We equip cellular base stations, each with several radio units fed from one battery-backed 48 V supply.
We need a power distribution module that takes this supply and shares it among four radios and the host cabinet unit that it is screwed to.

1. Volume: 50,000 a year.
2. Supply: 40.5 to 57 V, negative, up to 180 A in all. Branches: 40 A for each radio, 25 A for the host.
3. An overloaded branch cuts off by itself at 110 to 150% of its rating, leaves the others on, and is reset by command from the host. A radio may start at full load with 1,000 µF across its input.
4. Supply cables: two, flexible, 35 to 70 mm², 9.7 to 16 mm across, at one end, leaving 25° off lengthwise towards the side of screw A. Radio cables: a pair each, flexible, 6 to 16 mm², at the other end. All have bare ends, clamped from above with a T25 driver at 5 and 3 N·m. Entries pass gauges A11 (14.2 × 13.1 mm) and A7 (7.1 × 6.3 mm).
5. Each radio cable brings a sealing boot that grips a collar 29 wide × 31 mm high, at 31.5 mm pitch. Nothing is supplied to cover the supply end.
6. Host: four M5 screws in one plane, at A (0, 0), B (24, 169), C (244.5, 87) and D (150.5, 20) mm, x towards the supply end. A link card, 41 × 1.6 mm at 1.0 mm pitch, stands up at (89.5, 30.5), its edge 8.5 mm above the plane, inside the host's gasket. Round the supply cables the host's surface lies 2 mm lower.
7. Room: 390 × 200 × 42 mm above the plane, terminals included. Mass: under 2 kg.
8. IP65 when installed; 500 V test from live parts to case.
9. No fan. The host blows 2 m/s along the module; its case may run 30 K above that air.
10. The maker builds power electronics. Its casting and plastics dies take two slides at most.

## Design

**Five branches in a shallow sealed box**

The worst steady case is 180 A in and 40 A at each radio output. The worst mechanical case is the driver: 3 N·m on an M5 output screw gives about 4.2 kN (3 / (0.143 × 0.005)), and 5 N·m on an M10 input screw gives 3.5 kN. Mass is a minor load.

Lever breakers would have to be reset by hand through the seal, and fuses can't be reset at all. I therefore put an electronic breaker in each negative branch, on one board, and run the positive return unswitched. Switches behind the input block a reversed feed. The breakers act when a shunt shows 50 mV: 50 A for a radio, 33 A for the host.

A radio starting at 48 V into its 1.2 Ω load puts up to 24 V × 20 A = 480 W into its switches. I limit them to about 700 W for 7 ms.

**Getting 32 W out without a fan**

I estimate the loss at 32 W. A plastic case would hold this heat in, and a folded sheet case would need its heat path, bosses and sealing faces added. At 50,000 a year, a die-cast aluminium tray carries them all. Its floor rises in a pedestal under the switches, with a 40 × 114 mm filled silicone pad between. The 2 mm pad is pressed to 1.5 mm. At 3 W/mK it costs about 3.6 K even if all 32 W pass through it.

Twelve fins, 170 mm long and 3.5 mm high, fill the space between floor and mounting plane. The case has about 0.1 m² of surface; at 13 W/m²K it sheds 1.3 W/K and runs 25 K warm, if air flows freely along the fins.

**180 A on a circuit board**

Six layers of 70 µm copper give 0.42 mm² for each millimetre of width. At 5 A/mm², 180 A would need a track 86 mm wide for each pole. Two busbars of 4 mm tinned copper do it instead: 13 mm wide, they carry 3.5 A/mm², and 3.7 beside the bolt holes. The supply bar is a T along the breakers, the return bar an L along the outputs. Pegs place both on the board, where they are soldered flat.

The input bars come in below the busbars, through a bay in the board, and are bolted to them with two M4 screws each. The output bars, 6.7 × 2 mm, carry 3.0 A/mm², and 4.8 beside the hole in their eyes. They are screwed to brass terminals soldered into the board.

**Two terminals that clamp from opposite sides**

Bare strands rule out studs and lugs. At the outputs, a set screw coming down on the conductor would need about 10.4 mm of thread. Left open, with a 1 mm pad, it would stand 32.8 mm above the plane, higher than the top of the collar at 31.5, which the boot slides over. So the screw stays at its height with its tip on the bar, and a cage climbs its thread and presses the conductor up against the bar. The cage travels 5.7 mm, and the heads top out at 29.3 mm.

At the input this fails: the bar's underside is 8 mm above the plane, and a 70 mm² conductor needs 13.1 mm below it. There the conductor lies on the bar, and an M10 × 1 set screw brings down a swivel pad. The bar steps down 1.5 mm outside the wall so that the cover passes over the screws.

In both, the clamping force closes within metal. Both cages are sintered steel, hardened. An output cage's 3 mm sole reaches about 370 MPa under a 6 mm² conductor flattened to 4 mm.

**Keeping rain out at both ends**

The lid closes on a silicone cord, 1.6 mm high in a 1.2 mm groove: a squeeze of 25%, limited by metal on metal. The ten lid screws stand outside the cord. On each end wall a 2 mm sponge is pressed to 1.35 mm by stops on the insulators. A membrane vent lets the case breathe.

For the supply end, a hard cover with two cable glands loses: a gland for a 16 mm cable has a 25 mm thread, and the poles stand 21 mm apart. A ribbed EPDM boot snaps over a lip, follows the 25° turn and slides back along the cables. A tie closes its cuff. The radio cables' own boots grip a moulded cover round each output.

**Landing on four screws and a card**

Screw C lies about 100 mm beyond the case, so the casting grows an arm to it, 7.5 mm high, which the supply cables pass over. An ear, a corner lug and a notch take the others. The 6 mm holes let the card place the module. A plastic funnel, 44.8 × 5.4 mm at its mouth and glued under the socket, leads the card in. The socket carries 42 A a pole against the breaker's 33.

**What the tools ask of the shapes**

- Housing: A380, die-cast with a slide at each end for the terminal windows. The rim is then skimmed, and the lid's holes are drilled and tapped. The lid is cast to size.
- Insulators and covers: PBT-GF30 V0, moulded along the cable's direction. The output insulator is moulded over its bars and uses both slides, for its screw holes and its barb. The card's funnel, of the same plastic, needs none.
- Cages: pressed along their window, so the section is constant; only the threaded hole is cut.
- Bars and busbars: stamped, tumbled and tinned. The input bars are also joggled and tapped.
- Boot and lid cord: pressed in rubber moulds.
- Sponge seals, pad, insulating sheets and labels: cut on steel-rule dies.
- Boards: etched FR4; the main one is varnished after soldering. The link card has gold fingers on two edges and is packed loose.

Screws, board terminals, card socket, vent and cable tie are bought.

**Order of assembly**

Sheets, vent, pad and socket seal go into the housing. The input is built with its cages, screws and bars, sealed with epoxy, and pushed loosely through its wall. The funnel is glued under the soldered board's socket, on a stepped gauge that centres it on the slot. The board goes in and is screwed down, and the busbars are bolted to the input bars. Only then is the input screwed to the wall, in upright slots, so that the joints aren't strained.

The output insulators follow with their bars, then cages, screws and covers. Cord and lid close the case; boot and tie come last.

**Check against the brief**

Several points below are still open and not in the model that follows, above all a radio's start at 57 V, the temperature sensor's limit and the air under the floor. All hold up its release.

- 180, 40 and 25 A: the bars carry at most 4.8 A/mm²; their warming is to be tested.
- Supply cables: the boot turns 25°, and its lips grip from 9.7 mm up. A 16 mm cable must stretch the 15 mm bores; to be tested.
- Branch cut-off: 125 and 132% by design, with the host's reset command arriving through the link card. Shunt and threshold together may stray by −12 to +13%, which has to be worked out; to be tested from 40.5 to 57 V, with the other branches on.
- Start with 1,000 µF at full load: about 4 ms at 48 V by estimate. At 57 V it takes slightly more than the timer's 7 ms: missed at the top of the range. A longer time or higher power would load the switches more in a short circuit. That case, 700 W × 7 ms = 4.9 J shared by two switches, is itself unproven when hot and needs a test. The power limit at its lowest must stay clear of the 57 V start's peak, 28.5 V × 20 A = 570 W, and the timer at its shortest must outlast that start. One switch alone must bear the highest limit for the longest time when hot, as two may share it unevenly; all this has to be worked out, and larger switches cost board space.
- Gauges: the input opening, 14.6 × 13.2 mm, has only 0.1 mm of spare height for A11. The output's, 7.2 × 6.4 mm, has 0.1 mm to spare each way for A7. Both are to be tested, once the tolerances of cage, bar and pad are summed against that height. The output cage's window is held to ±0.1 mm after plating, so that none falls below 7.1 mm; drawn at 7.1, it could come out too narrow for the gauge.
- Torques of 3 and 5 N·m: both screws take the T25 driver from above. The output cage's 370 MPa must be set against its steel's strength, once the grade is chosen, and the input cage's 2 mm sole worked out; to be tested on both terminals.
- Output collars: met, 29 × 31 mm at the mouth and 0.4 mm more at the root from draft.
- Host screws: met, with 6 mm holes centred on all four points. Card: the funnel catches it up to 1.9 mm aside and brings it within 0.4 mm, while the socket's lead-in takes 0.7 mm, which leaves 0.3 mm for the gluing; to be tested. A funnel cast in the housing would leave the card up to 1.4 mm aside. A metal throat as close as the plastic one, cast by the other die half than the socket's pocket, might miss the socket or touch the card's copper.
- Room: met, about 348 × 182 × 37 mm closed; 369 long with the boot drawn back, and 39 high with the supply screws fully raised. Mass: met, 1.67 kg.
- IP65: to be tested, with the radio boots and host gasket in place. The supply boot closes over conductors clamped up to 8 mm high; a thicker bundle holds it up, so the clamped height of 70 mm² has to be measured. Its tie is renewed at each opening.
- 500 V: to be tested. The nearest bare output bar stands 2.0 mm from a lid screw's boss. The busbar screws end 1.7 mm above the floor, with a 0.25 mm sheet between.
- Case 30 K above the air: 25 K estimated, but about 45 K if no air got under the floor. The output terminals stand 0.5 mm above the plane, in front of the fins; the flow past them has to be worked out, and fins added on the lid if it falls short; then to be tested. In still air the module can't carry full load. Should the host's fans stop, a temperature sensor on the board opens the radios' breakers, but not the host's, which has to command the reset; the radios then go off. This protection is missing until the sensor's limit is worked out. It must lie at least 34 K (30 + 3.6), plus the board's own rise over the pad, above the hottest air that the host blows, which the buyer has to name, and below what the parts and cables bear.
- Two slides: met; housing and output insulator use two each, the other castings and plastic mouldings none.
- Volume: the processes are chosen for 50,000 a year, but cycle times and tool lives aren't shown and have to be worked out.

design.py (build123d, millimetres) builds the pieces and their assembly, and ends with product, the parts list, where each made piece names the folder of its shop programs. Its other words: bodies: what moves as one, the first standing still; joins: how the copies of a body hold; joints: a tree, each at 0 in the pose drawn; holds_by: the pair that keeps a setting, or hand, or load; flexible: thin and springy; stops: copies that meet at the end of a range; couples: gears, screws, belts and cables; order: each copy with the way it comes from, and how far; show: about six seconds of the product at work; stands: false if it is held, hung or bolted down; mounted: what a wall, door or bench holds; comes_out: pulls right out; beside: lies by the product; part_of: the larger machine; in_place: wound, tied or threaded where it sits; yearly: how many are made in a year; spec: the ratings, loads, sizes and flows of such a product; tools: tool points with their payload. Part 1 of 2:

FILE: design.py
"""48 V DC power distribution module: one 180 A input, four 40 A radio outputs and a 25 A feed to its host."""
from math import radians, sqrt, tan

from build123d import *


# Case
LENGTH, WIDTH, HEIGHT, CORNER = 202, 161, 36, 5
LID_T, DRAFT = 3, 1
WALL, CORE_DRAFT = 4, 1.8
RIM = HEIGHT - LID_T
UNDER, FLOOR = 3.5, 6  # the two faces of the floor
SCREW_X, SCREW_Y, MID_XS = LENGTH / 2 - CORNER, WIDTH / 2 - CORNER, (-37, 44)
BUMPS, BUMP_R = [(99.5, 0), *[(x, WIDTH / 2) for x in MID_XS[::-1]]], 5.5
LID_SCREWS = [(-SCREW_X, SCREW_Y), (-SCREW_X, 10), *[(x, -SCREW_Y) for x in (-SCREW_X, *MID_XS, SCREW_X)], BUMPS[0], (SCREW_X, SCREW_Y), *BUMPS[1:]]
NOTCH, NOTCH_R = (-15.5, 82.5), 7
TAP_D, TAP_PITCH, TAP_DEPTH, DRILL_DEPTH, BOSS_CORE = 4, 0.7, 8.5, 11, 19.5
CORE_SHIFTS = {0: 1, 1: 3.2}  # the cores of two bosses stand aside from the windows
GROOVE_W, GROOVE_DEPTH, GROOVE_BOSS_R, GASKET_D = 2, 1.2, 4, 1.6
EAR, EAR_W, MOUNT_HOLE = (-39.5, -86.5), 12.5, 6  # M5 mounting holes on the host maker's own pattern; their play lets the link card place the module
ARM = [(88, -29), (209.5, -10.5), (209.5, 3.5), (88, 6)]
ARM_TIP, ARM_TIP_R, ARM_TOP, ARM_RIM, ARM_DISH = (205, 0.5), 5.5, 7.5, 2.5, 4.5
EJECTOR_PAD, DIMPLE = (162, -6.5), (205, -7)
LUG, LUG_TOP, LUG_RIM, LUG_DISH = [(98, -77), (122.5, -77), (119, -57), (98, -57)], 8.5, 3.5, 2.5
LUG_HOLE, NOTCH_FOOT_R = (111, -66.5), 10
FIN_PITCH, FIN_L, FIN_T = 10, 170, 2.2
FIN_YS = [k * FIN_PITCH - 44 for k in range(12)]
PAD_X, PAD_TOP = LENGTH / 2 + 0.8, 31  # the flats that the terminals seal on
VENT, VENT_HOLE, VENT_D, VENT_T = (-55, -58), 3, 10, 0.3

# Main board, heat path and seals
BOARD_T, BOARD_TOP, BOARD_X, BOARD_YS, BAY_X, BAY_W = 1.6, 12, 88.5, (-68, 73), 61.5, 44
BOARD_Z = BOARD_TOP - BOARD_T
COOLER, COOLER_SIZE, COOLER_PAD, COOLER_GAP = (-22.5, -4.5), (40, 114), 2, 1.5
COOLER_TOP = BOARD_Z - COOLER_GAP
COOLER_SCREWS, EARTH_SCREW = [(COOLER[0], COOLER[1] + dy) for dy in (-29, 29)], (47.5, 44)
BOARD_SCREWS = [(-83, 44.8), (-83, -18.2), (-83, -62), *COOLER_SCREWS, EARTH_SCREW, (60.5, -33), (16, -64), (83, -62), (83, 8), (83, 68)]
BOARD_BOSS_D, BOARD_HOLE, NUT_HOLE, NUT_D, NUT_H, NUT_SHANK = 7, 3.5, 6.4, 8.7, 1, 3.5
SOCKET, SOCKET_SIZE, SOCKET_LEAD, SOCKET_PEG, SOCKET_PEG_X = (50, -56), (46, 7, 7.4), 1.5, 1.6, 21.5
FUNNEL_H, FUNNEL_PLAY, FUNNEL_TAPER = 2.7, 0.4, 29  # the play is round the link card, where the funnel meets the socket
FOAM_T, FOAM_FITTED, SHEET_T, SHEET_X = 2, 1.35, 0.25, 72

# Outputs; x runs outward from the sealing flat
OUT_PITCH, OUT_POLE = 31.5, 6
OUT_YS = [60.5 - k * OUT_PITCH for k in range(4)]
OUT_MID, PLASTIC, MOULD_DRAFT, ROOT_R = sum(OUT_YS) / 4, 2, 0.5, 0.5
COVER, COVER_END, COVER_WALL, COVER_BARB = dict(width=29, height=31, z=16, above=4, below=1.5), 24, 1.5, 0.4
OUT_ROW = 3 * OUT_PITCH + COVER["width"]
BACK = FOAM_FITTED + PLASTIC
OUT_BAR_T, OUT_BAR_W, OUT_EYE_W, OUT_EYE_X, OUT_EYE_END, EYE_HOLE = 2, 6.7, 9, -19, -24.5, 4.8
OUT_BAR_Z = BOARD_TOP + NUT_H
OUT_SCREW_X, OUT_SCREW_L, OUT_HEAD_H, DECK_HOLE, DECK_W, DECK_T, BARRIER_T = 26.7, 12, 2.3, 5.2, 23.5, 1.5, 1.6
OUT_HEAD_Z = OUT_BAR_Z + OUT_BAR_T + OUT_SCREW_L
DECK_GAP = 0.4  # the deck lies free between head and cage, so that the screw's force closes in metal
OUT_ENTRY, OUT_CORNERS = (7.2, 6.4), (1.5, 0.5)  # under the bar, for gauge A7 of IEC 60947-1 (16 mm2, flexible), 7.1 wide; the rest is the window's tolerance
OUT_SHUT, OUT_LOOSE = [r - sqrt(r ** 2 - (r - (OUT_ENTRY[0] - OUT_BAR_W) / 2) ** 2) for r in OUT_CORNERS]  # from sole and roof to the bar, where the window's corners meet it
OUT_TRAVEL = OUT_ENTRY[1] - OUT_SHUT
OUT_CAGE = dict(xs=(-7.3, 5.7), width=10.5, floor=OUT_BAR_Z - OUT_SHUT, window=(OUT_ENTRY[0], OUT_ENTRY[1] + OUT_BAR_T + OUT_LOOSE), corners=OUT_CORNERS, sole=3, roof=4, thread=5, pitch=0.8)
OUT_POINT = 3.4  # fully open, the cage runs off the thread onto this plain point, so that the screw turns free under the cover's edge, which keeps it captive
OUT_SPIGOT, OUT_SPIGOT_Z, SPIGOT_L = (21.6, 4.6), OUT_BAR_Z + OUT_BAR_T / 2, 12
OUT_SPIGOT_L, OUT_SPIGOT_DRAFT = SPIGOT_L + 2, 1.8  # it sheathes the bars past the bosses of the lid screws, and tapers to pass over the board's edge
OUT_WALL_Z, OUT_SEAL_ZS, WALL_SCREW_L, WALL_HOLE, WALL_RIB, WALL_RIB_TOP = 21.3, (6.5, 19.4), 10, 3.6, (7.5, 10.5), 25.5

# Input and busbars
IN_Y, IN_POLE, IN_Z, IN_LIP_X, IN_LIP_W, IN_LIP = 38.5, 10.5, 20.5, 5.4, 2.4, 1.2
COLLAR = dict(width=59.6, height=32.2, z=18.6, above=4, below=8)
BUS_T, BUS_W, LAP_W, LAP_END, IN_BAR_W, IN_HEAD, JOGGLE, BOND = 4, 13, 17, 89, 14, (4, 18.4), (6, 1.5), 0.05
IN_BAR_Z, IN_SEAT_Z = BOARD_TOP - BUS_T, BOARD_TOP - JOGGLE[1]
IN_SCREW_X, IN_SCREW_L, IN_PAD, IN_BOLT_XS = 16.5, 15.5, (14, 1.3), (-21, -33)
IN_ENTRY, IN_WIRED = (14.6, 13.2), 7.5  # over the bar, for gauge A11 of IEC 60947-1 (70 mm2, flexible); the screws stand as on such a conductor
IN_CAGE = dict(xs=(-7, 7), width=18.4, floor=IN_SEAT_Z - BUS_T, window=(IN_ENTRY[0], BUS_T + IN_ENTRY[1] + IN_PAD[1]), corners=(0.4, 0.4), sole=2, roof=7, thread=10, pitch=1)
IN_SPIGOT, IN_SPIGOT_Z, IN_WALL_Y, IN_WALL_Z, IN_SEAL_W, IN_SEAL_ZS, IN_PAD_Z = (37.6, 6.4), IN_BAR_Z + BUS_T / 2, 25.2, 18.5, 45.4, (2.8, 17.2), 2.4
IN_BARRIER_END, IN_BARRIER_T = 31, 2.4
IN_CAGE_PLAY, IN_STOP_T = 0.3, 1.6
SUPPLY_X, SUPPLY_YS, RETURN_X, RETURN_YS = 3.5, (-60, 50), -63.5, (-60, 60.5)
SUPPLY_PEGS, RETURN_PEGS, PEG_D, PEG_H, PEG_HOLE = [(SUPPLY_X, -53), (SUPPLY_X, IN_Y - IN_POLE)], [(RETURN_X, -53), (RETURN_X, RETURN_YS[1])], 4, 1.4, 4.2

# Boot, in the input's frame
HOOD = [(-5, -33), (28, -33), (29.7, -18), (43.5, 15.5), (26.5, 26.5), (-5, 33.5)]
BOOT_X, BEAD_XS, BEAD_WS, GRIP_X, GRIP_R = 1.5, (3.2, 6.6), (2.8, 5.2), 17, 7
BOOT_OFF, RUBBER, STRETCH, PINCH = 45, 2, 0.6, 0.2
CABLE_D, CABLE_PITCH, CABLE_LIP_D, CABLE_LIP_T = 15, 18, 9, 1  # for cables of 35 to 70 mm2, 9.7 to 16 across
SLEEVE_AT, SLEEVE_ANGLE, SLEEVE_SIZE, SLEEVE_R = (35, -3.5), -25, (50, 29), 10.5
RIBS, RIB_X, RIB_PITCH, RIB_DEPTH, RIB_TAPER = 7, -1.6, 5.2, 2.4, 0.15
CUFF, CUFF_L, CUFF_RIM = (40, 22), 10, 3.5
CUFF_X = RIBS * RIB_PITCH + RIB_X
TIE_W, TIE_T = 3.6, 1.2

# Labels (along x, along y) and link card
LABEL_T, LABEL_FIELD = 0.2, 0.3
RATING_LABEL, SERIAL_LABEL, TORQUE_LABEL, CHANNEL_LABEL = (35, 49), (16.5, 41), (10.5, 45), (5.5, 16)
RATING_AT, SERIAL_AT, TORQUE_ATS, CHANNEL_X = (58, -31.5), (19, -28), [(-87.5, 43.5), (80.5, 43.5)], 19.5
MARKS, MARK_D = [(95.5, 48.5), (95.5, 30)], 6.5
CARD_AT, CARD_SIZE, CARD_KEY, CARD_LEAD = (-128, 108), (41, 37), (1.8, 6), 0.6
FINGER_XS = [side * (1.75 + k) for side, ks in ((-1, range(17, -1, -1)), (1, range(18))) for k in ks]

BASE, TOP = (Align.CENTER, Align.CENTER, Align.MIN), (Align.CENTER, Align.CENTER, Align.MAX)
ABOVE, BELOW = (Align.CENTER, Align.MIN), (Align.CENTER, Align.MAX)
WALL_SCREWS = {-1: [(y + pole, OUT_WALL_Z) for y in OUT_YS for pole in (OUT_POLE, -OUT_POLE)], 1: [(IN_Y - IN_WALL_Y, IN_WALL_Z), (IN_Y + IN_WALL_Y, IN_WALL_Z)]}  # y and z, at each end


def on_sides(sketch, inset):
    """The corners of a sketch that lie on the case's straight sides, moved in by inset."""
    return [v for v in sketch.vertices() if min(abs(abs(v.X) + inset - LENGTH / 2), abs(abs(v.Y) + inset - WIDTH / 2)) < 0.01]


def case_outline():
    with BuildSketch() as outline:
        RectangleRounded(LENGTH, WIDTH, CORNER)
        with Locations(*BUMPS):
            Circle(BUMP_R)
        with Locations(NOTCH):
            Circle(NOTCH_R, mode=Mode.SUBTRACT)
        fillet([v for v in on_sides(outline, 0) if abs(v.X) < SCREW_X - 1 or abs(v.Y) < SCREW_Y - 1], 3)
    return outline.sketch


def gasket_area(grow):
    """The area within the gasket's middle line, which passes inboard of every lid screw"""
    with BuildSketch() as area:
        RectangleRounded(LENGTH - WALL, WIDTH - WALL, CORNER - WALL / 2)
        with Locations(*LID_SCREWS):
            Circle(GROOVE_BOSS_R, mode=Mode.SUBTRACT)
        with Locations(NOTCH):
            Circle(NOTCH_R + WALL / 2, mode=Mode.SUBTRACT)
        fillet(on_sides(area, WALL / 2), 4)
        offset(amount=grow)
    return area.sketch


def housing_room(stock):
    """The hollow of the tray, round its cooling pedestal, socket collar, board bosses and the ribs for the wall screws"""
    with BuildPart() as room:
        with BuildSketch(Plane.XY.offset(RIM + stock)):
            add(gasket_area(stock * tan(radians(CORE_DRAFT)) - WALL / 2))
        extrude(amount=FLOOR - RIM - stock, taper=CORE_DRAFT)
        with BuildSketch(Plane.XY.offset(FLOOR)), Locations(COOLER):
            RectangleRounded(COOLER_SIZE[0] + 1, COOLER_SIZE[1] + 1, 3)
        extrude(amount=COOLER_TOP - FLOOR, taper=6, mode=Mode.SUBTRACT)
        with BuildSketch(Plane.XY.offset(FLOOR)), Locations(SOCKET):
            RectangleRounded(SOCKET_SIZE[0] + 8, SOCKET_SIZE[1] + 8, 4)
        extrude(amount=BOARD_Z - FOAM_FITTED - FLOOR, taper=6, mode=Mode.SUBTRACT)
        with BuildSketch(Plane.XY.offset(FLOOR)), Locations(*BOARD_SCREWS):
            Circle(BOARD_BOSS_D / 2 + 0.3)
        extrude(amount=BOARD_Z - FLOOR, taper=5, mode=Mode.SUBTRACT)
        fillet(room.edges().group_by(Axis.Z)[0], 1)
        with BuildSketch(Plane.XY.offset(FLOOR)), Locations(*[(side * PAD_X, y) for side, places in WALL_SCREWS.items() for y, _ in places]):
            SlotOverall(2 * WALL_RIB[1], WALL_RIB[0])
        extrude(amount=WALL_RIB_TOP - FLOOR, taper=CORE_DRAFT, mode=Mode.SUBTRACT)
    return room.part


def wall_cores(side):
    """Windows for the spigots, and blind holes in which the wall screws roll their threads, in the output (-1) or input (1) end"""
    ys, (width, height), z, depth = {-1: (OUT_YS, OUT_SPIGOT, OUT_SPIGOT_Z, SPIGOT_L + 0.5), 1: ([IN_Y], IN_SPIGOT, IN_SPIGOT_Z, 7.5)}[side]
    with BuildPart() as cores:
        with BuildSketch(Plane.YZ.offset(side * PAD_X)), Locations(*[(y, z) for y in ys]):
            RectangleRounded(width + 1.5, height + 1.5, 1.5)
        extrude(amount=-side * depth, taper=2.5)
        with BuildSketch(Plane.YZ.offset(side * PAD_X)), Locations(*WALL_SCREWS[side]):
            Circle(1.46)
        extrude(amount=-side * (WALL_SCREW_L - BACK + 0.7), taper=1.7)
    return cores.part


def socket_pocket():
    """It places the card socket, and with it the board"""
    with BuildPart() as pocket:
        with BuildSketch(Plane.XY.offset(BOARD_Z - SOCKET_SIZE[2] - 0.1)), Locations(SOCKET):
            RectangleRounded(SOCKET_SIZE[0] + 0.2, SOCKET_SIZE[1] + 0.2, 1)
        extrude(amount=SOCKET_SIZE[2], taper=-3)
    return pocket.part


def dish(corners, top, rim, depth):
    """The hollow of the arm or the corner lug, which leaves raised rims."""
    with BuildPart() as hollow:
        with BuildSketch(Plane.XY.offset(top)) as outline:
            Polygon(*corners, align=None)
            offset(amount=-rim, kind=Kind.INTERSECTION)
            with Locations((PAD_X, 0)):
                Rectangle(ARM_TIP[0] - ARM_TIP_R - PAD_X, WIDTH, align=(Align.MIN, Align.CENTER), mode=Mode.INTERSECT)
            with Locations(BUMPS[0]):
                Circle(BUMP_R + 2, mode=Mode.SUBTRACT)
            fillet(outline.vertices(), 1.5)
        extrude(amount=-depth, taper=6)
        fillet(hollow.edges().group_by(Axis.Z)[0], 0.8)
    return hollow.part


def make_casting(stock=0):
    """The housing before its holes are tapped, with stock on the rim."""
    parting = Plane.XY.offset(UNDER)
    with BuildPart() as casting:
        with BuildSketch(parting):
            add(case_outline())
            offset(amount=(RIM - UNDER) * tan(radians(DRAFT)))
        extrude(amount=RIM + stock - UNDER, taper=DRAFT)
        with BuildSketch(parting) as lug:
            Polygon(*LUG, align=None)
            fillet([v for v in lug.vertices() if v.X > PAD_X], 3.5)
        extrude(amount=LUG_TOP - UNDER, taper=3)
        with BuildSketch(parting) as arm:  # low enough for the input cables to pass over its screw
            Polygon(*ARM, align=None)
            fillet(arm.vertices(), 3.5)
            with Locations(ARM_TIP):
                Circle(ARM_TIP_R)
            fillet([v for v in arm.vertices() if abs((Vector(v) - ARM_TIP).length - ARM_TIP_R) < 0.01 and v.Y != ARM_TIP[1]], 2)
        extrude(amount=ARM_TOP - UNDER, taper=3)
        extrude(arm.sketch, amount=-UNDER, taper=3)
        for corners, top, rim, depth in (ARM, ARM_TOP, ARM_RIM, ARM_DISH), (LUG, LUG_TOP, LUG_RIM, LUG_DISH):
            fillet(casting.edges().filter_by_position(Axis.Z, top, top).filter_by_position(Axis.X, PAD_X + 5, ARM_TIP[0] + 9), 0.8)
            add(dish(corners, top, rim, depth), mode=Mode.SUBTRACT)
        with Locations((*EJECTOR_PAD, ARM_TOP - ARM_DISH)):
            Cone(3.2, 3, 0.4, align=BASE)
        with Locations((*DIMPLE, ARM_TOP)):
            Cone(1.3, 1.8, 1.5, align=TOP, mode=Mode.SUBTRACT)
        with BuildSketch(parting), Locations((EAR[0], -WIDTH / 2)):  # flat over the ear
            Rectangle(27, 1.3)
        extrude(amount=8, taper=DRAFT)
        with Locations((1 - PAD_X, OUT_MID, PAD_TOP)):  # sealing flats
            Box(2, OUT_ROW, PAD_TOP - UNDER, align=TOP)
        with Locations((PAD_X - 2, IN_Y, PAD_TOP)):
            Box(4, COLLAR["width"], PAD_TOP - IN_PAD_Z, align=TOP)
        with BuildSketch(parting):  # ear and feet
            with Locations((EAR[0], EAR[1] + 4)):
                SlotCenterToCenter(8, EAR_W, rotation=90)
            with Locations((LUG_HOLE[0] - 4, LUG_HOLE[1])):  # under the lug
                SlotCenterToCenter(8, EAR_W)
            with Locations((NOTCH[0], NOTCH[1] - 3.5)):  # the screw in the notch holds the far side down
                Circle(NOTCH_FOOT_R)
            with Locations((-SCREW_X, -SCREW_Y), (-SCREW_X, SCREW_Y)):
                Circle(CORNER + 0.3)
            with Locations(SOCKET):  # collar for the host's gasket
                RectangleRounded(SOCKET_SIZE[0] + 8, SOCKET_SIZE[1] + 8, 4)
        extrude(amount=-UNDER, taper=3)
        with BuildSketch(parting), Locations(*[(0, y) for y in FIN_YS]):  # cooling fins
            SlotOverall(FIN_L, FIN_T)
        extrude(amount=-UNDER, taper=3)
        fillet(casting.edges(Select.LAST).group_by(Axis.Z)[-1], 0.6)
        with BuildSketch(parting.offset(-1)), Locations(*[(COOLER[0], y - FIN_PITCH / 2) for y in FIN_YS[:-2]]), GridLocations(COOLER_SIZE[0] / 2 + 2, 0, 2, 1):
            RectangleRounded(COOLER_SIZE[0] / 2 - 6, FIN_PITCH - FIN_T - 0.2, 2)  # the pedestal is cored out between them
        extrude(amount=COOLER_TOP - 1.5 - UNDER, taper=10, mode=Mode.SUBTRACT)
        fillet(casting.edges(Select.LAST).group_by(Axis.Z)[-1], 0.8)
        add(housing_room(stock), mode=Mode.SUBTRACT)
        for k, (x, y) in enumerate(LID_SCREWS):  # the lid's bosses are cored out from below
            radius = 2.6 if k in CORE_SHIFTS else 3.4
            with Locations((x, y + CORE_SHIFTS.get(k, 0))):
                Cone(radius, radius - 0.8, BOSS_CORE, align=BASE, mode=Mode.SUBTRACT)
        with Locations(*[(x, y, BOARD_Z) for x, y in BOARD_SCREWS]):  # the board screws roll their own threads
            Cone(1.25, 1.42, 5.2, align=TOP, mode=Mode.SUBTRACT)
        with BuildSketch(Plane.XY.offset(RIM - GROOVE_DEPTH)):  # gasket groove
            add(gasket_area(GROOVE_W / 2))
            add(gasket_area(-GROOVE_W / 2), mode=Mode.SUBTRACT)
        extrude(amount=GROOVE_DEPTH + stock, taper=-5, mode=Mode.SUBTRACT)
        add(socket_pocket(), mode=Mode.SUBTRACT)
        with BuildSketch(), Locations(SOCKET):  # opening round the link card's funnel, wide enough for the die halves to be out of line
            RectangleRounded(SOCKET_SIZE[0] + 1, SOCKET_SIZE[1] + 1, 1.5)
        extrude(amount=BOARD_Z - SOCKET_SIZE[2], taper=3, mode=Mode.SUBTRACT)
        with Locations((*ARM_TIP, UNDER), (*LUG_HOLE, UNDER)):
            Cone(MOUNT_HOLE / 2, MOUNT_HOLE / 2 + 0.2, ARM_TOP - UNDER, align=BASE, mode=Mode.SUBTRACT)
        with Locations(EAR, NOTCH, ARM_TIP, LUG_HOLE):
            Cone(MOUNT_HOLE / 2 + 0.3, MOUNT_HOLE / 2, UNDER, align=BASE, mode=Mode.SUBTRACT)
        with Locations((*VENT, UNDER)):  # breathing hole
            Cone(VENT_HOLE / 2, VENT_HOLE / 2 + 0.2, FLOOR - UNDER, align=BASE, mode=Mode.SUBTRACT)
        add([wall_cores(-1), wall_cores(1)], mode=Mode.SUBTRACT)
    return casting.part


def make_housing():
    core = (TAP_D - TAP_PITCH) / 2
    with BuildPart() as housing:
        add(make_casting())
        with Locations(*[(x, y, RIM) for x, y in LID_SCREWS]):
            CounterBoreHole(core, TAP_D / 2, TAP_DEPTH, DRILL_DEPTH)
            with Locations((0, 0, -DRILL_DEPTH)):  # the drill's point
                Cone(0, core, 0.6 * core, align=TOP, mode=Mode.SUBTRACT)
    return housing.part

def make_lid():
    with BuildPart() as lid:
        with BuildSketch():
            add(case_outline())
        extrude(amount=LID_T, taper=3)
        fillet(lid.edges().group_by(Axis.Z)[-1], 0.8)
        with Locations(*[(x, y, LID_T) for x, y in LID_SCREWS]):
            CounterSinkHole(2.25, 4.25, counter_sink_angle=90)
        with BuildSketch(Plane.XY.offset(LID_T)):
            for places, (length, width) in ([RATING_AT], RATING_LABEL), ([SERIAL_AT], SERIAL_LABEL), (TORQUE_ATS, TORQUE_LABEL):
                with Locations(*places):  # sunk fields for the labels
                    RectangleRounded(length + 1.2, width + 1.2, 2)
            with Locations(*MARKS):  # polarity signs of the input
                Circle(MARK_D / 2)
                Circle(MARK_D / 2 - 0.7, mode=Mode.SUBTRACT)
                Rectangle(0.7, 3.6)
            with Locations(MARKS[0]):
                Rectangle(3.6, 0.7)
        extrude(amount=-LABEL_FIELD, mode=Mode.SUBTRACT)
    return lid.part


def make_lid_gasket():  # a round cord, which seals whichever way it lies
    with BuildPart() as gasket:
        with BuildSketch():
            add(gasket_area(GASKET_D / 2))
            add(gasket_area(-GASKET_D / 2), mode=Mode.SUBTRACT)
        extrude(amount=GASKET_D)
        fillet(gasket.edges().group_by(Axis.Z)[0] + gasket.edges().group_by(Axis.Z)[-1], 0.7)
    return gasket.part


def section(inset, width, height, z, above, below):
    """An upright oblong about height z, with the radii of its corners above and below."""
    with BuildSketch() as oblong:
        with Locations((0, z)):
            Rectangle(width - 2 * inset, height - 2 * inset)
        fillet(oblong.vertices().group_by(Axis.Y)[-1], max(above - inset, 0.8))
        fillet(oblong.vertices().group_by(Axis.Y)[0], max(below - inset, 0.8))
    return oblong.sketch

def make_output_cover():
    with BuildPart() as cover:
        with BuildSketch(Plane.YZ.offset(COVER_END)):
            add(section(0, **COVER))
        extrude(amount=BACK - COVER_END, taper=-MOULD_DRAFT)
        with BuildSketch(Plane.YZ.offset(COVER_END)):
            add(section(COVER_WALL, **COVER))
        extrude(amount=BACK - COVER_END, taper=-MOULD_DRAFT, mode=Mode.SUBTRACT)
    return cover.part


def roots(insulator, pole):
    """The edges at which an insulator's walls stand on its flange, round each pole."""
    floors = insulator.faces().filter_by(Plane.YZ).filter_by_position(Axis.X, BACK - 0.01, BACK + 0.01)
    return [edge for floor in floors if abs(abs(floor.center().Y) - pole) < 1 for edge in floor.outer_wire().edges()]


def make_output_insulator():
    rear, front = [OUT_SCREW_X + x for x in OUT_CAGE["xs"]]
    root, deck, foot = Plane.YZ.offset(BACK), OUT_HEAD_Z - DECK_GAP, COVER["z"] - COVER["height"] / 2 + COVER_WALL
    with BuildPart() as insulator:
        with BuildSketch(Plane.YZ.offset(FOAM_FITTED)):  # flange, which presses the seal
            add(section(0, **COVER))
        extrude(amount=PLASTIC, taper=MOULD_DRAFT)
        with BuildSketch(Plane.YZ.offset(FOAM_FITTED)):  # three stops bear on the wall when the seal is squeezed
            with Locations((0, OUT_SEAL_ZS[0] - 0.3)):
                Rectangle(COVER["width"] - 3, PLASTIC, align=BELOW)
            with Locations((-OUT_POLE, OUT_WALL_Z - 1), (OUT_POLE, OUT_WALL_Z - 1)):
                RectangleRounded(7, PAD_TOP - OUT_WALL_Z, 0.5, align=ABOVE)
        extrude(amount=-FOAM_FITTED, taper=MOULD_DRAFT)
        with BuildSketch(Plane.YZ.offset(FOAM_FITTED)), Locations((0, OUT_SPIGOT_Z)):  # spigot through the wall
            RectangleRounded(*OUT_SPIGOT, 1)
        extrude(amount=-OUT_SPIGOT_L - FOAM_FITTED, taper=OUT_SPIGOT_DRAFT)
        with BuildSketch(root), Locations((0, deck)):  # deck over the cages, with a rib between the screw heads
            Rectangle(DECK_W, DECK_T, align=BELOW)
            Rectangle(1.8, 2.8)
        extrude(amount=front - BACK, taper=MOULD_DRAFT)
        chamfer([e for e in insulator.edges().group_by(Axis.X)[-1] if abs(e.center().Y) > 10], 2.2)
        with BuildSketch(root), Locations((0, foot + 0.8)):  # barrier between the poles
            Rectangle(BARRIER_T, deck - foot - 1.6, align=ABOVE)
        extrude(amount=front + 3.5 - BACK, taper=MOULD_DRAFT)
        chamfer(insulator.edges().group_by(Axis.X)[-1].sort_by(Axis.Z)[-1], 2.5)
        with BuildSketch(root):  # side walls and floor guide the cages and carry the cover
            add(section(COVER_WALL - 0.1, **COVER))
            with Locations((0, foot + 1.6)):
                RectangleRounded(2 * OUT_POLE + OUT_CAGE["width"] - 0.1, HEIGHT, 0.8, align=ABOVE, mode=Mode.SUBTRACT)
        extrude(amount=COVER_END - BACK, taper=MOULD_DRAFT)
        with BuildSketch(root), Locations((0, OUT_SPIGOT_Z)):  # the bars are embedded as far as the cages
            Rectangle(DECK_W, OUT_SPIGOT[1] + 0.2)
        extrude(amount=rear - 0.2 - BACK, taper=MOULD_DRAFT)
        fillet(roots(insulator, OUT_POLE), ROOT_R)
        with BuildSketch(Plane.XZ), Locations((COVER_END, foot)):  # the cover snaps behind this barb
            Polygon((0, -COVER_BARB), (0.5, -COVER_BARB), (2.5, 0.3), (2.5, 1.2), (0, 1.2), align=None)
        extrude(amount=3, both=True)
        with BuildSketch(Plane.YZ), Locations((-OUT_POLE, OUT_WALL_Z), (OUT_POLE, OUT_WALL_Z)):  # for the wall screws
            Circle(WALL_HOLE / 2)
        extrude(amount=BACK, mode=Mode.SUBTRACT)
        with Locations((OUT_SCREW_X, -OUT_POLE, deck), (OUT_SCREW_X, OUT_POLE, deck)):
            Hole(DECK_HOLE / 2, 2.5)
        add(output_bars(), mode=Mode.SUBTRACT)
    return insulator.part


def make_input_insulator():
    root, shelf, top = Plane.YZ.offset(BACK), IN_CAGE["floor"] - IN_CAGE["sole"], COLLAR["z"] + COLLAR["height"] / 2 - STRETCH
    with BuildPart() as insulator:
        with BuildSketch(Plane.YZ.offset(IN_LIP_X)):  # collar
            add(section(0, **COLLAR))
        extrude(amount=FOAM_FITTED - IN_LIP_X, taper=MOULD_DRAFT)
        with BuildSketch(Plane.YZ.offset(IN_LIP_X)):  # the lip that the boot's groove pinches
            add(section(-IN_LIP, **COLLAR))
        extrude(amount=IN_LIP_W, taper=MOULD_DRAFT)
        chamfer(insulator.edges().group_by(Axis.X)[-1], 0.5)
        with BuildSketch(Plane.YZ.offset(IN_LIP_X + IN_LIP_W)):
            add(section(1.4, **COLLAR))
        extrude(amount=BACK - IN_LIP_X - IN_LIP_W, taper=1, mode=Mode.SUBTRACT)
        with BuildSketch(root), Locations((0, shelf - 1.4)):  # a shelf and two walls shield the cages
            Rectangle(4 * IN_POLE + IN_BARRIER_T, 1.4, align=ABOVE)
            with GridLocations(4 * IN_POLE, 0, 2, 1):
                Rectangle(IN_BARRIER_T, top - shelf + 1.4, align=ABOVE)
        extrude(amount=IN_SCREW_X + IN_CAGE["xs"][1] - BACK, taper=MOULD_DRAFT)
        with BuildSketch(root), Locations((0, top)):  # the barrier between the poles stands over the cages, and runs on past the bars' heads
            Rectangle(IN_BARRIER_T, top - shelf + 0.8, align=BELOW)
        extrude(amount=IN_BARRIER_END - BACK, taper=MOULD_DRAFT)
        with BuildSketch(root), Locations((0, IN_Z)):  # ribs beside the windows stop the cages, so that their screws rise clear of the collar
            Rectangle(4 * IN_POLE, IN_STOP_T)
            with GridLocations(2 * IN_POLE, 0, 2, 1):
                Rectangle(IN_ENTRY[0], IN_STOP_T, mode=Mode.SUBTRACT)
        extrude(amount=IN_SCREW_X + IN_CAGE["xs"][0] - IN_CAGE_PLAY - BACK, taper=MOULD_DRAFT)
        fillet(roots(insulator, IN_POLE), ROOT_R)
        with BuildSketch(Plane.YZ.offset(FOAM_FITTED)), Locations((0, IN_SPIGOT_Z)):  # spigot through the wall
            RectangleRounded(*IN_SPIGOT, 1)
        extrude(amount=-SPIGOT_L - FOAM_FITTED, taper=MOULD_DRAFT)
        with BuildSketch(Plane.YZ.offset(FOAM_FITTED)), Locations((-IN_WALL_Y, IN_WALL_Z), (IN_WALL_Y, IN_WALL_Z)):  # two stops bear on the wall when the seal is squeezed
            RectangleRounded(2 * IN_WALL_Y - IN_SEAL_W - 0.2, 24, 1)
        extrude(amount=-FOAM_FITTED, taper=MOULD_DRAFT)
        with BuildSketch(Plane.YZ), Locations((-IN_WALL_Y, IN_WALL_Z), (IN_WALL_Y, IN_WALL_Z)):  # on its screws it floats to the height of the busbars
            SlotOverall(4.2, 3.2, rotation=90)
        extrude(amount=BACK, mode=Mode.SUBTRACT)
        with BuildSketch(Plane.YZ.offset(FOAM_FITTED)) as slots, Locations((-IN_POLE, IN_SPIGOT_Z), (IN_POLE, IN_SPIGOT_Z)):
            Rectangle(IN_BAR_W + 2 * BOND, BUS_T + 2 * BOND)
        extrude(amount=PLASTIC, mode=Mode.SUBTRACT)
        with BuildSketch(Plane.YZ.offset(FOAM_FITTED)):  # the bars go in dry; then epoxy runs in from the spigot's end, where their slots are widest
            add(slots.sketch_local)
            with Locations((0, IN_SPIGOT_Z)):
                RectangleRounded(2 * IN_POLE - IN_BAR_W - 3.4, BUS_T + 2 * BOND, 0.5)
        extrude(amount=-SPIGOT_L - FOAM_FITTED, taper=-MOULD_DRAFT, mode=Mode.SUBTRACT)
    return insulator.part


def make_cage(xs, width, floor, window, corners, sole, roof, thread, **_):
    """A frame round bar and conductor, with a lead-in at its mouth; the screw runs in its roof at x = 0."""
    with BuildPart() as cage:
        with BuildSketch(Plane.YZ.offset(xs[0])):
            with Locations((0, floor - sole)):
                RectangleRounded(width, sole + window[1] + roof, 0.8, align=ABOVE)
            with BuildSketch(mode=Mode.SUBTRACT) as opening:
                with Locations((0, floor)):
                    Rectangle(*window, align=ABOVE)
                for end, radius in zip((0, -1), corners):
                    fillet(opening.vertices().group_by(Axis.Y)[end], radius)
        extrude(amount=xs[1] - xs[0])
        chamfer(cage.faces().sort_by(Axis.X)[-1].inner_wires()[0].edges(), 0.6)
        if thread:
            with Locations((0, 0, floor + window[1] + roof)):
                Hole(thread / 2, roof + 1)
    return cage.part


def make_output_cage():
    """It rises on its screw, and its sole presses the conductor against the underside of the bar."""
    return make_cage(**OUT_CAGE)


def make_input_cage():  # the bar lies on its sole, and the screw's pad comes down on the conductor
    return make_cage(**IN_CAGE)


def copper_bar(corners, radius, holes, d, thickness, pegs=()):
    with BuildPart() as bar:
        with BuildSketch() as outline:
            Polygon(*corners, align=None)
            fillet(outline.vertices(), radius)
            with Locations(*holes):
                Circle(d / 2, mode=Mode.SUBTRACT)
        extrude(amount=thickness, dir=(0, 0, 1))
        for x, y in pegs:  # half-sheared; they place a busbar on the board while it is soldered
            with Locations((x, y, thickness)):
                Hole(PEG_D / 2, PEG_H)
            with Locations((x, y, 0)):
                Cylinder(PEG_D / 2, PEG_H, align=TOP)
    return bar.part


def both_sides(half):
    return [*[(x, -y) for x, y in half], *half[::-1]]


def make_output_bar():  # its shoulders lie in the end of the spigot
    half = [(OUT_EYE_END, OUT_EYE_W / 2), (-OUT_SPIGOT_L, OUT_EYE_W / 2), (-OUT_SPIGOT_L, OUT_BAR_W / 2), (OUT_SCREW_X + OUT_CAGE["xs"][1], OUT_BAR_W / 2)]
    return copper_bar(both_sides(half), 0.5, [(OUT_EYE_X, 0)], EYE_HOLE, OUT_BAR_T)


def output_bars():
    return [Pos(0, y, OUT_BAR_Z) * make_output_bar() for y in (-OUT_POLE, OUT_POLE)]


def input_blank(longer=0):
    """The input bar's plan; its T head keeps the cage on"""
    neck = IN_SCREW_X + IN_CAGE["xs"][1] + IN_CAGE_PLAY + longer
    half = [(IN_BOLT_XS[1] - 6, IN_BAR_W / 2), (neck, IN_BAR_W / 2), (neck, IN_HEAD[1] / 2), (neck + IN_HEAD[0], IN_HEAD[1] / 2)]
    return copper_bar(both_sides(half), 1, [(x, 0) for x in IN_BOLT_XS], 4, BUS_T)


def joggled(reach):
    """Strip that steps down just outside the input's flange, so that the boot passes over the screws"""
    length, drop = JOGGLE
    with BuildPart() as strip:
        with BuildSketch(Plane.XZ):
            with BuildLine():
                Line((-reach, BUS_T / 2), (BACK, BUS_T / 2))
                down = TangentArc((BACK, BUS_T / 2), (BACK + length / 2, (BUS_T - drop) / 2), tangent=(1, 0))
                level = TangentArc(down @ 1, (BACK + length, BUS_T / 2 - drop), tangent=down % 1)
                Line(level @ 1, (reach, BUS_T / 2 - drop))
            trace(line_width=BUS_T)
        extrude(amount=reach / 2, both=True)
    return strip.part


def make_input_bar():
    with BuildPart() as bar:
        extrude(input_blank().faces().sort_by(Axis.Z)[0], amount=BUS_T, both=True)
        add(joggled(60), mode=Mode.INTERSECT)
    return bar.part


def make_supply_busbar(pegs=SUPPLY_PEGS):  # a T that lies along the breakers
    x, y, (near, far), w, lap = SUPPLY_X, IN_Y - IN_POLE, SUPPLY_YS, BUS_W / 2, LAP_W / 2
    corners = [(x - w, near), (x + w, near), (x + w, y - w), (BAY_X - 6, y - w), (BAY_X - 2, y - lap), (LAP_END, y - lap),
               (LAP_END, y + lap), (BAY_X - 2, y + lap), (BAY_X - 6, y + w), (x + w, y + w), (x + w, far), (x - w, far)]
    return copper_bar(corners, 2, [(PAD_X + bolt, y) for bolt in IN_BOLT_XS], EYE_HOLE, BUS_T, pegs)


def make_return_busbar(pegs=RETURN_PEGS):  # an L that lies along the outputs
    x, y, (near, run), w, lap = RETURN_X, IN_Y + IN_POLE, RETURN_YS, BUS_W / 2, LAP_W / 2
    corners = [(x - lap, near), (x + lap, near), (x + lap, run - w), (BAY_X - 12, run - w), (BAY_X, y - lap), (LAP_END, y - lap),
               (LAP_END, y + lap), (BAY_X + 2, y + lap), (BAY_X - 6, run + w), (x - lap, run + w)]
    return copper_bar(corners, 2, [(PAD_X + bolt, y) for bolt in IN_BOLT_XS], EYE_HOLE, BUS_T, pegs)


def sleeve(wall):
    """The ribbed sleeve along x; less a wall, its hollow."""
    stations = [(RIB_X + k * RIB_PITCH / 2, RIB_DEPTH * (1 - k % 2) + k * RIB_TAPER / 2 + wall) for k in range(2 * RIBS + 1)]
    with BuildPart() as bellows:
        for x, inset in [(-4, stations[0][1]), *stations[:-1 if wall else None]]:
            with BuildSketch(Plane.YZ.offset(x)):
                RectangleRounded(SLEEVE_SIZE[0] - 2 * inset, SLEEVE_SIZE[1] - 2 * inset, SLEEVE_R - inset)
        loft(ruled=True)
        fillet(bellows.edges().filter_by(lambda e: abs(e.tangent_at().X) < 1e-6).filter_by_position(Axis.X, 0, stations[-3][0] + (not wall) * 3), 1.3)
    return bellows.part


SLEEVE = Pos(*SLEEVE_AT, IN_Z) * Rot(0, 0, SLEEVE_ANGLE)


def hood(wall):
    """The hood's plan, rounded to the collar's section; less a wall, its hollow."""
    with BuildPart() as body:
        with BuildSketch():
            Polygon(*HOOD, align=None)
            offset(amount=-wall, kind=Kind.INTERSECTION)
        extrude(amount=2 * IN_Z)
        with BuildSketch(Plane.YZ.offset(BOOT_X)):
            add(section(wall + STRETCH - RUBBER, **COLLAR))
        extrude(amount=LENGTH / 2, mode=Mode.INTERSECT)
    return body.part


def boot_room():
    """The hollow of hood and sleeve. Its mouth has a lead-in, and its groove is narrower than the insulator's lip, so that the flanks seal along the flats too"""
    with BuildPart() as room:
        add(hood(RUBBER))
        with BuildSketch(Plane.YZ.offset(BOOT_X)):
            add(section(STRETCH - IN_LIP, **COLLAR))
        extrude(amount=1.8, taper=35)
        with BuildSketch(Plane.YZ.offset(IN_LIP_X + PINCH)):
            add(section(STRETCH - IN_LIP, **COLLAR))
        extrude(amount=IN_LIP_W - 2 * PINCH)
        add(SLEEVE * sleeve(RUBBER + 0.4))
    return room.part


def cable_bores():
    """At the inner end of each, a thin lip stretches over the cable and seals on it."""
    with BuildPart() as bores:
        for d, depth in (CABLE_D, CUFF_L + RIB_PITCH / 2 - CABLE_LIP_T), (CABLE_LIP_D, CUFF_L + RIB_PITCH / 2):
            with BuildSketch(Plane(SLEEVE * Plane.YZ.offset(CUFF_X + CUFF_L).location)), GridLocations(CABLE_PITCH, 0, 2, 1):
                Circle(d / 2)
            extrude(amount=-depth)
    return bores.part


def make_input_boot():
    with BuildPart() as boot:
        add(hood(0))
        for x, width in zip(BEAD_XS, BEAD_WS):  # two beads round its mouth; the second backs the groove and runs out into the hood
            with BuildSketch(Plane.YZ.offset(x)):
                add(section(STRETCH - RUBBER - 0.9, **COLLAR))
            extrude(amount=width / 2, both=True, taper=20)
        with BuildSketch(Plane.XZ.offset(COLLAR["width"] / 2 + RUBBER / 2)), Locations((GRIP_X, IN_Z)):  # round grip on its side
            Circle(GRIP_R)
        extrude(amount=3.5, taper=15)
        add(SLEEVE * sleeve(0))
        for x, length, grow in (CUFF_X, CUFF_L, 0), (CUFF_X + CUFF_L - CUFF_RIM, CUFF_RIM, 2 * TIE_T):  # cuff, with a rim that keeps the tie on
            with BuildSketch(Plane(SLEEVE * Plane.YZ.offset(x).location)):
                SlotOverall(CUFF[0] + grow, CUFF[1] + grow)
            extrude(amount=length)
        add([boot_room(), cable_bores()], mode=Mode.SUBTRACT)
    return boot.part


def make_cable_tie():
    with BuildPart() as tie:
        with BuildSketch(Plane.YZ):
            SlotOverall(CUFF[0] + 2 * (TIE_T - STRETCH), CUFF[1] + 2 * (TIE_T - STRETCH))
            with Locations(Pos((CUFF[0] - CUFF[1]) / 2, 0) * Rot(0, 0, 60) * Pos(CUFF[1] / 2 + 3, 0)):
                RectangleRounded(6, 7, 1.8)
            SlotOverall(CUFF[0] - 2 * STRETCH, CUFF[1] - 2 * STRETCH, mode=Mode.SUBTRACT)
        extrude(amount=TIE_W / 2, both=True)
    return tie.part


def die_cut(size, thickness, radius, windows=(), window=None, middle=0):
    """A flat piece from sheet, with like windows."""
    with BuildPart() as piece:
        with BuildSketch():
            with Locations((0, middle)):
                RectangleRounded(*size, radius)
            if windows:
                with Locations(*windows):
                    RectangleRounded(*window, 1, mode=Mode.SUBTRACT)
        extrude(amount=thickness)
    return piece.part


def wall_seal(width, zs, ys, spigot, spigot_z):
    """A strip of sponge, with a window for each spigot"""
    return die_cut((width, zs[1] - zs[0]), FOAM_T, 2, [(y, spigot_z) for y in ys], (spigot[0] + 0.6, spigot[1] + 0.6), sum(zs) / 2)


def make_output_seal():
    return wall_seal(OUT_ROW, OUT_SEAL_ZS, [y - OUT_MID for y in OUT_YS], OUT_SPIGOT, OUT_SPIGOT_Z)


def make_input_seal():
    return wall_seal(IN_SEAL_W, IN_SEAL_ZS, [0], IN_SPIGOT, IN_SPIGOT_Z)


def make_socket_seal():
    return die_cut((SOCKET_SIZE[0] + 7, SOCKET_SIZE[1] + 7), FOAM_T, 3.5, [(0, 0)], (SOCKET_SIZE[0] + 0.8, SOCKET_SIZE[1] + 0.8))


def make_thermal_pad():  # two board screws stand in it and press it
    return die_cut(COOLER_SIZE, COOLER_PAD, 2.5, [(0, y - COOLER[1]) for _, y in COOLER_SCREWS], (BOARD_BOSS_D + 1.5, BOARD_BOSS_D + 1.5))


def make_vent():
    with BuildPart() as vent:
        Cylinder(VENT_D / 2, VENT_T, align=BASE)
    return vent.part


def make_output_sheet():  # under the nuts of the outputs
    return die_cut((32, 120), SHEET_T, 2, [(-16, y - OUT_MID) for _, y in BOARD_SCREWS[:2]], (22, 11))


def make_input_sheet():  # under the input bars
    return die_cut((38, BAY_W), SHEET_T, 2)


def make_rating_label():
    return die_cut(RATING_LABEL, LABEL_T, 1.5)


def make_serial_label():
    return die_cut(SERIAL_LABEL, LABEL_T, 1.5)


def make_torque_label():
    return die_cut(TORQUE_LABEL, LABEL_T, 1.5)


def make_channel_label():
    return die_cut(CHANNEL_LABEL, LABEL_T, 1.2)


def board_outline():
    with BuildSketch() as outline:
        with Locations((0, sum(BOARD_YS) / 2)):
            Rectangle(2 * BOARD_X, BOARD_YS[1] - BOARD_YS[0])
        with Locations((BOARD_X, IN_Y)):  # bay for the input bars
            Rectangle(2 * (BOARD_X - BAY_X), BAY_W, mode=Mode.SUBTRACT)
        with Locations(NOTCH):
            Circle(NOTCH_R + WALL + 2, mode=Mode.SUBTRACT)
        fillet(outline.vertices(), 2)
    return outline.sketch

def make_main_board():
    with BuildPart() as board:
        with BuildSketch():
            add(board_outline())
            with Locations(*BOARD_SCREWS):
                Circle(BOARD_HOLE / 2, mode=Mode.SUBTRACT)
            with Locations(*OUT_EYES):
                Circle(NUT_HOLE / 2, mode=Mode.SUBTRACT)
            with Locations(*SUPPLY_PEGS, *RETURN_PEGS):
                Circle(PEG_HOLE / 2, mode=Mode.SUBTRACT)
            with Locations(SOCKET), GridLocations(2 * SOCKET_PEG_X, 0, 2, 1):
                Circle(SOCKET_PEG / 2, mode=Mode.SUBTRACT)
        extrude(amount=BOARD_T)
    return board.part


def card_outline():
    with BuildSketch() as outline:
        RectangleRounded(*CARD_SIZE, 1)
        with GridLocations(0, CARD_SIZE[1], 1, 2):  # key slots, with a lead-in
            SlotOverall(2 * CARD_KEY[1], CARD_KEY[0], rotation=90, mode=Mode.SUBTRACT)
        chamfer([v for v in outline.vertices() if abs(v.X) < CARD_KEY[0] and abs(v.Y) > CARD_SIZE[1] / 2 - 0.1], CARD_LEAD)
    return outline.sketch


def make_link_card():
    with BuildPart() as card:
        with BuildSketch():
            add(card_outline())
        extrude(amount=BOARD_T)
    return card.part


def make_card_socket():  # takes a 1.6 mm card edge at 1.0 pitch
    with BuildPart() as socket:
        with BuildSketch():
            RectangleRounded(*SOCKET_SIZE[:2], 1)
        extrude(amount=-SOCKET_SIZE[2])
        with Locations((0, 0, -SOCKET_SIZE[2])):
            Box(CARD_SIZE[0] + 0.3, BOARD_T + 0.2, CARD_KEY[1], align=BASE, mode=Mode.SUBTRACT)
        chamfer(socket.faces().sort_by(Axis.Z)[0].inner_wires()[0].edges(), SOCKET_LEAD)
        with BuildSketch(Plane.XZ), Locations((0, SOCKET_LEAD - SOCKET_SIZE[2])):  # key, with a round nose
            SlotOverall(CARD_KEY[1] - SOCKET_LEAD - 0.3, CARD_KEY[0] - 0.2, rotation=90, align=(Align.MIN, Align.CENTER))
        extrude(amount=BOARD_T, both=True)
        with GridLocations(2 * SOCKET_PEG_X, 0, 2, 1):
            Cylinder(SOCKET_PEG / 2 - 0.03, BOARD_T - 0.2, align=BASE)
    return socket.part


def make_card_funnel():  # glued under the socket, it leads the link card to within the socket's lead-in
    mouth = FUNNEL_PLAY + FUNNEL_H * tan(radians(FUNNEL_TAPER))
    with BuildPart() as funnel:
        with BuildSketch():
            RectangleRounded(SOCKET_SIZE[0] - 0.2, SOCKET_SIZE[1] - 0.2, 1)
        extrude(amount=FUNNEL_H, taper=MOULD_DRAFT)
        with BuildSketch():
            RectangleRounded(CARD_SIZE[0] + 2 * mouth, BOARD_T + 2 * mouth, mouth)
        extrude(amount=FUNNEL_H, taper=FUNNEL_TAPER, mode=Mode.SUBTRACT)
    return funnel.part

def make_screw(d, length, head, recess, point=0):
    """A six-lobe screw with its tip at -length. head: its outline, from the top outward and down; recess: across the lobes; point: a plain length at its tip."""
    tip = [(0.4 * d, rise - length) for rise in sorted({0, point})]
    with BuildPart() as screw:
        with BuildSketch(Plane.XZ):
            Polygon((0, head[0][1]), (0, -length), *tip, (d / 2, point + 0.1 * d - length), *head[::-1], align=None)
        revolve(axis=Axis.Z)
        with BuildSketch(Plane.XY.offset(head[0][1])):
            Circle(recess / 2)
            with PolarLocations(0.55 * recess, 6):
                Circle(0.19 * recess, mode=Mode.SUBTRACT)
        extrude(amount=-0.45 * recess, mode=Mode.SUBTRACT)
    return screw.part


def make_input_screw():  # its pad swivels, so that nothing turns on the strands, and it keeps the screw in the cage
    d = IN_CAGE["thread"]
    with BuildPart() as screw:
        add(make_screw(d, IN_SCREW_L - IN_PAD[1], [(d / 2 - 0.3, 0), (d / 2, -0.3)], 4.5))
        with Locations((0, 0, -IN_SCREW_L)):
            Cylinder(IN_PAD[0] / 2, IN_PAD[1], align=BASE)
    return screw.part


def make_board_nut():  # the bar is clamped on its flange, so that no laminate lies in the joint
    with BuildPart() as nut:
        Cylinder(NUT_D / 2, NUT_H, align=BASE)
        Cylinder(NUT_HOLE / 2 - 0.1, NUT_SHANK, align=TOP)
        Hole(2)
    return nut.part


INPUT = Pos(PAD_X, IN_Y, 0)
OUTPUTS = [Pos(-PAD_X, y, 0) * Rot(0, 0, 180) for y in OUT_YS]
IN_POLES = [INPUT * Pos(0, y, 0) for y in (-IN_POLE, IN_POLE)]  # minus, plus
OUT_POLES = [place * Pos(0, y, 0) for place in OUTPUTS for y in (-OUT_POLE, OUT_POLE)]
OUT_EYES = [(-PAD_X - OUT_EYE_X, y + pole) for y in OUT_YS for pole in (OUT_POLE, -OUT_POLE)]
WASHERS = 1.7  # spring and plain washer, captive on the screws of the bars
UPRIGHT = Plane.YZ.location

if __name__ == "__main__":
    sems_head = [(2.6, 4.8), (3.6, 4.2), (4, 3.2), (4, WASHERS), (3.8, WASHERS), (3.8, 0.8), (4.5, 0.8), (4.5, 0), (2, 0)]
    lid_screw = make_screw(4, 10, [(4.2, 0), (4.2, -0.5), (2, -2.7)], 3.9)
    output_screw = make_screw(5, OUT_SCREW_L, [(2.6, OUT_HEAD_H), (3.2, 1.8), (3.5, 1), (3.5, 0), (2.5, 0)], 4.5, OUT_POINT)
    bar_screw, busbar_screw = [make_screw(4, length - WASHERS, sems_head, 3.9) for length in (8, 10)]
    board_screw, wall_screw = [make_screw(3, length, [(1.8, 2.4), (2.5, 2), (2.8, 1.1), (2.8, 0), (1.5, 0)], 2.8) for length in (6, WALL_SCREW_L)]
    cover, insulator, cage, bar = make_output_cover(), make_output_insulator(), make_output_cage(), make_output_bar()
    input_cage, input_bar, input_screw, nut = make_input_cage(), make_input_bar(), make_input_screw(), make_board_nut()
    torque_label, channel_label = make_torque_label(), make_channel_label()
    on_cover = Pos(COVER_END, 0, COVER["z"] + COVER["height"] / 2) * Rot(0, MOULD_DRAFT, 0) * Pos(CHANNEL_X - COVER_END, 0, 0)
    assembly = Compound(children=[
        Location() * make_housing(),  # Housing-1
        Pos(0, 0, RIM) * make_lid(),  # Lid-1
        Pos(0, 0, RIM - GROOVE_DEPTH) * make_lid_gasket(),  # Lid gasket-1
        *[Pos(x, y, HEIGHT + 0.45) * lid_screw for x, y in LID_SCREWS],  # Lid screw
        Pos(-SHEET_X, OUT_MID, FLOOR) * make_output_sheet(),  # Output sheet-1
        Pos(SHEET_X, IN_Y, FLOOR) * make_input_sheet(),  # Input sheet-1
        Pos(*VENT, FLOOR) * make_vent(),  # Vent-1
        Pos(*COOLER, COOLER_TOP) * make_thermal_pad(),  # Thermal pad-1
        Pos(*SOCKET, BOARD_Z - FOAM_FITTED) * make_socket_seal(),  # Socket seal-1
        Pos(0, 0, BOARD_Z) * make_main_board(),  # Main board-1
        Pos(*SOCKET, BOARD_Z) * make_card_socket(),  # Card socket-1
        Pos(*SOCKET, BOARD_Z - SOCKET_SIZE[2] - FUNNEL_H) * make_card_funnel(),  # Card funnel-1
        *[Pos(x, y, BOARD_TOP) * nut for x, y in OUT_EYES],  # Board nut
        Pos(0, 0, BOARD_TOP) * make_supply_busbar(),  # Supply busbar-1
        Pos(0, 0, BOARD_TOP) * make_return_busbar(),  # Return busbar-1
        *[Pos(x, y, BOARD_TOP) * board_screw for x, y in BOARD_SCREWS],  # Board screw
        Pos(-PAD_X - FOAM_T, OUT_MID, 0) * UPRIGHT * make_output_seal(),  # Output seal-1
        *[place * cover for place in OUTPUTS],  # Output cover
        *[place * insulator for place in OUTPUTS],  # Output insulator
        *[pole * Pos(OUT_SCREW_X, 0, 0) * cage for pole in OUT_POLES],  # Output cage
        *[pole * Pos(0, 0, OUT_BAR_Z) * bar for pole in OUT_POLES],  # Output bar
        *[pole * Pos(OUT_SCREW_X, 0, OUT_HEAD_Z) * output_screw for pole in OUT_POLES],  # Output screw
        *[Pos(x, y, OUT_BAR_Z + OUT_BAR_T) * bar_screw for x, y in OUT_EYES],  # Bar screw
        INPUT * UPRIGHT * make_input_seal(),  # Input seal-1
        INPUT * make_input_insulator(),  # Input insulator-1
        *[pole * Pos(IN_SCREW_X, 0, 0) * input_cage for pole in IN_POLES],  # Input cage
        *[pole * Pos(0, 0, IN_BAR_Z) * input_bar for pole in IN_POLES],  # Input bar
        *[pole * Pos(IN_SCREW_X, 0, IN_SEAT_Z + IN_WIRED + IN_SCREW_L) * input_screw for pole in IN_POLES],  # Input screw
        *[pole * Pos(x, 0, BOARD_TOP + BUS_T) * busbar_screw for pole in IN_POLES for x in IN_BOLT_XS],  # Busbar screw
        *[Pos(side * (PAD_X + BACK), y, z) * Rot(0, 90 * side, 0) * wall_screw for side, places in WALL_SCREWS.items() for y, z in places],  # Wall screw
        INPUT * make_input_boot(),  # Input boot-1
        INPUT * SLEEVE * Pos(CUFF_X + CUFF_L - CUFF_RIM - TIE_W / 2 - 0.2, 0, 0) * make_cable_tie(),  # Cable tie-1
        Pos(*RATING_AT, HEIGHT - LABEL_FIELD) * make_rating_label(),  # Rating label-1
        Pos(*SERIAL_AT, HEIGHT - LABEL_FIELD) * make_serial_label(),  # Serial label-1
        *[Pos(*at, HEIGHT - LABEL_FIELD) * torque_label for at in TORQUE_ATS],  # Torque label
        *[place * on_cover * channel_label for place in OUTPUTS],  # Channel label
        Pos(*CARD_AT, 0) * make_link_card(),  # Link card-1
    ])


def copies(name, last, first=1):
    return [f"{name}-{k}" for k in range(first, last + 1)]


def made(material, finish, *names, **more):
    return {name: {"folder": name.lower().replace(" ", "_"), "material": material, "finish": finish, **more} for name in names}


def bought_screw(name, d, pitch, start, length):
    return {"bought": name, "material": "stainless steel 304", "finish": "stainless steel", "threads": [{"male": True, "d": d, "pitch": pitch, "from": [0, 0, -start], "to": [0, 0, -length]}]}


def put(names, way, travel):
    return {"put": names, "from": way, "travel": travel}


def terminal_joint(name, kind, moves, pole, x, axis, reach, **more):
    return {"name": name, "type": kind, "on": "frame", "moves": moves, "at": (pole * Pos(x, 0, BOARD_TOP)).position, "axis": axis, "range": reach, **more}


def output_steps(k):
    steps = [{"put": copies("Output bar", 2 * k, 2 * k - 1)}, put([f"Output insulator-{k}"], LEFT, 50)]
    return [{"group": f"output {k}", "steps": steps}, put([f"@output {k}"], LEFT, 35)]


UP, DOWN, LEFT, RIGHT = [0, 0, 1], [0, 0, -1], [-1, 0, 0], [1, 0, 0]
LID_LABELS = ["Rating label-1", "Serial label-1", *copies("Torque label", 2)]
OUT_TURN = 360 * OUT_TRAVEL / OUT_CAGE["pitch"]
IN_TURNS = [360 * (height - IN_WIRED) / IN_CAGE["pitch"] for height in (0, IN_ENTRY[1])]
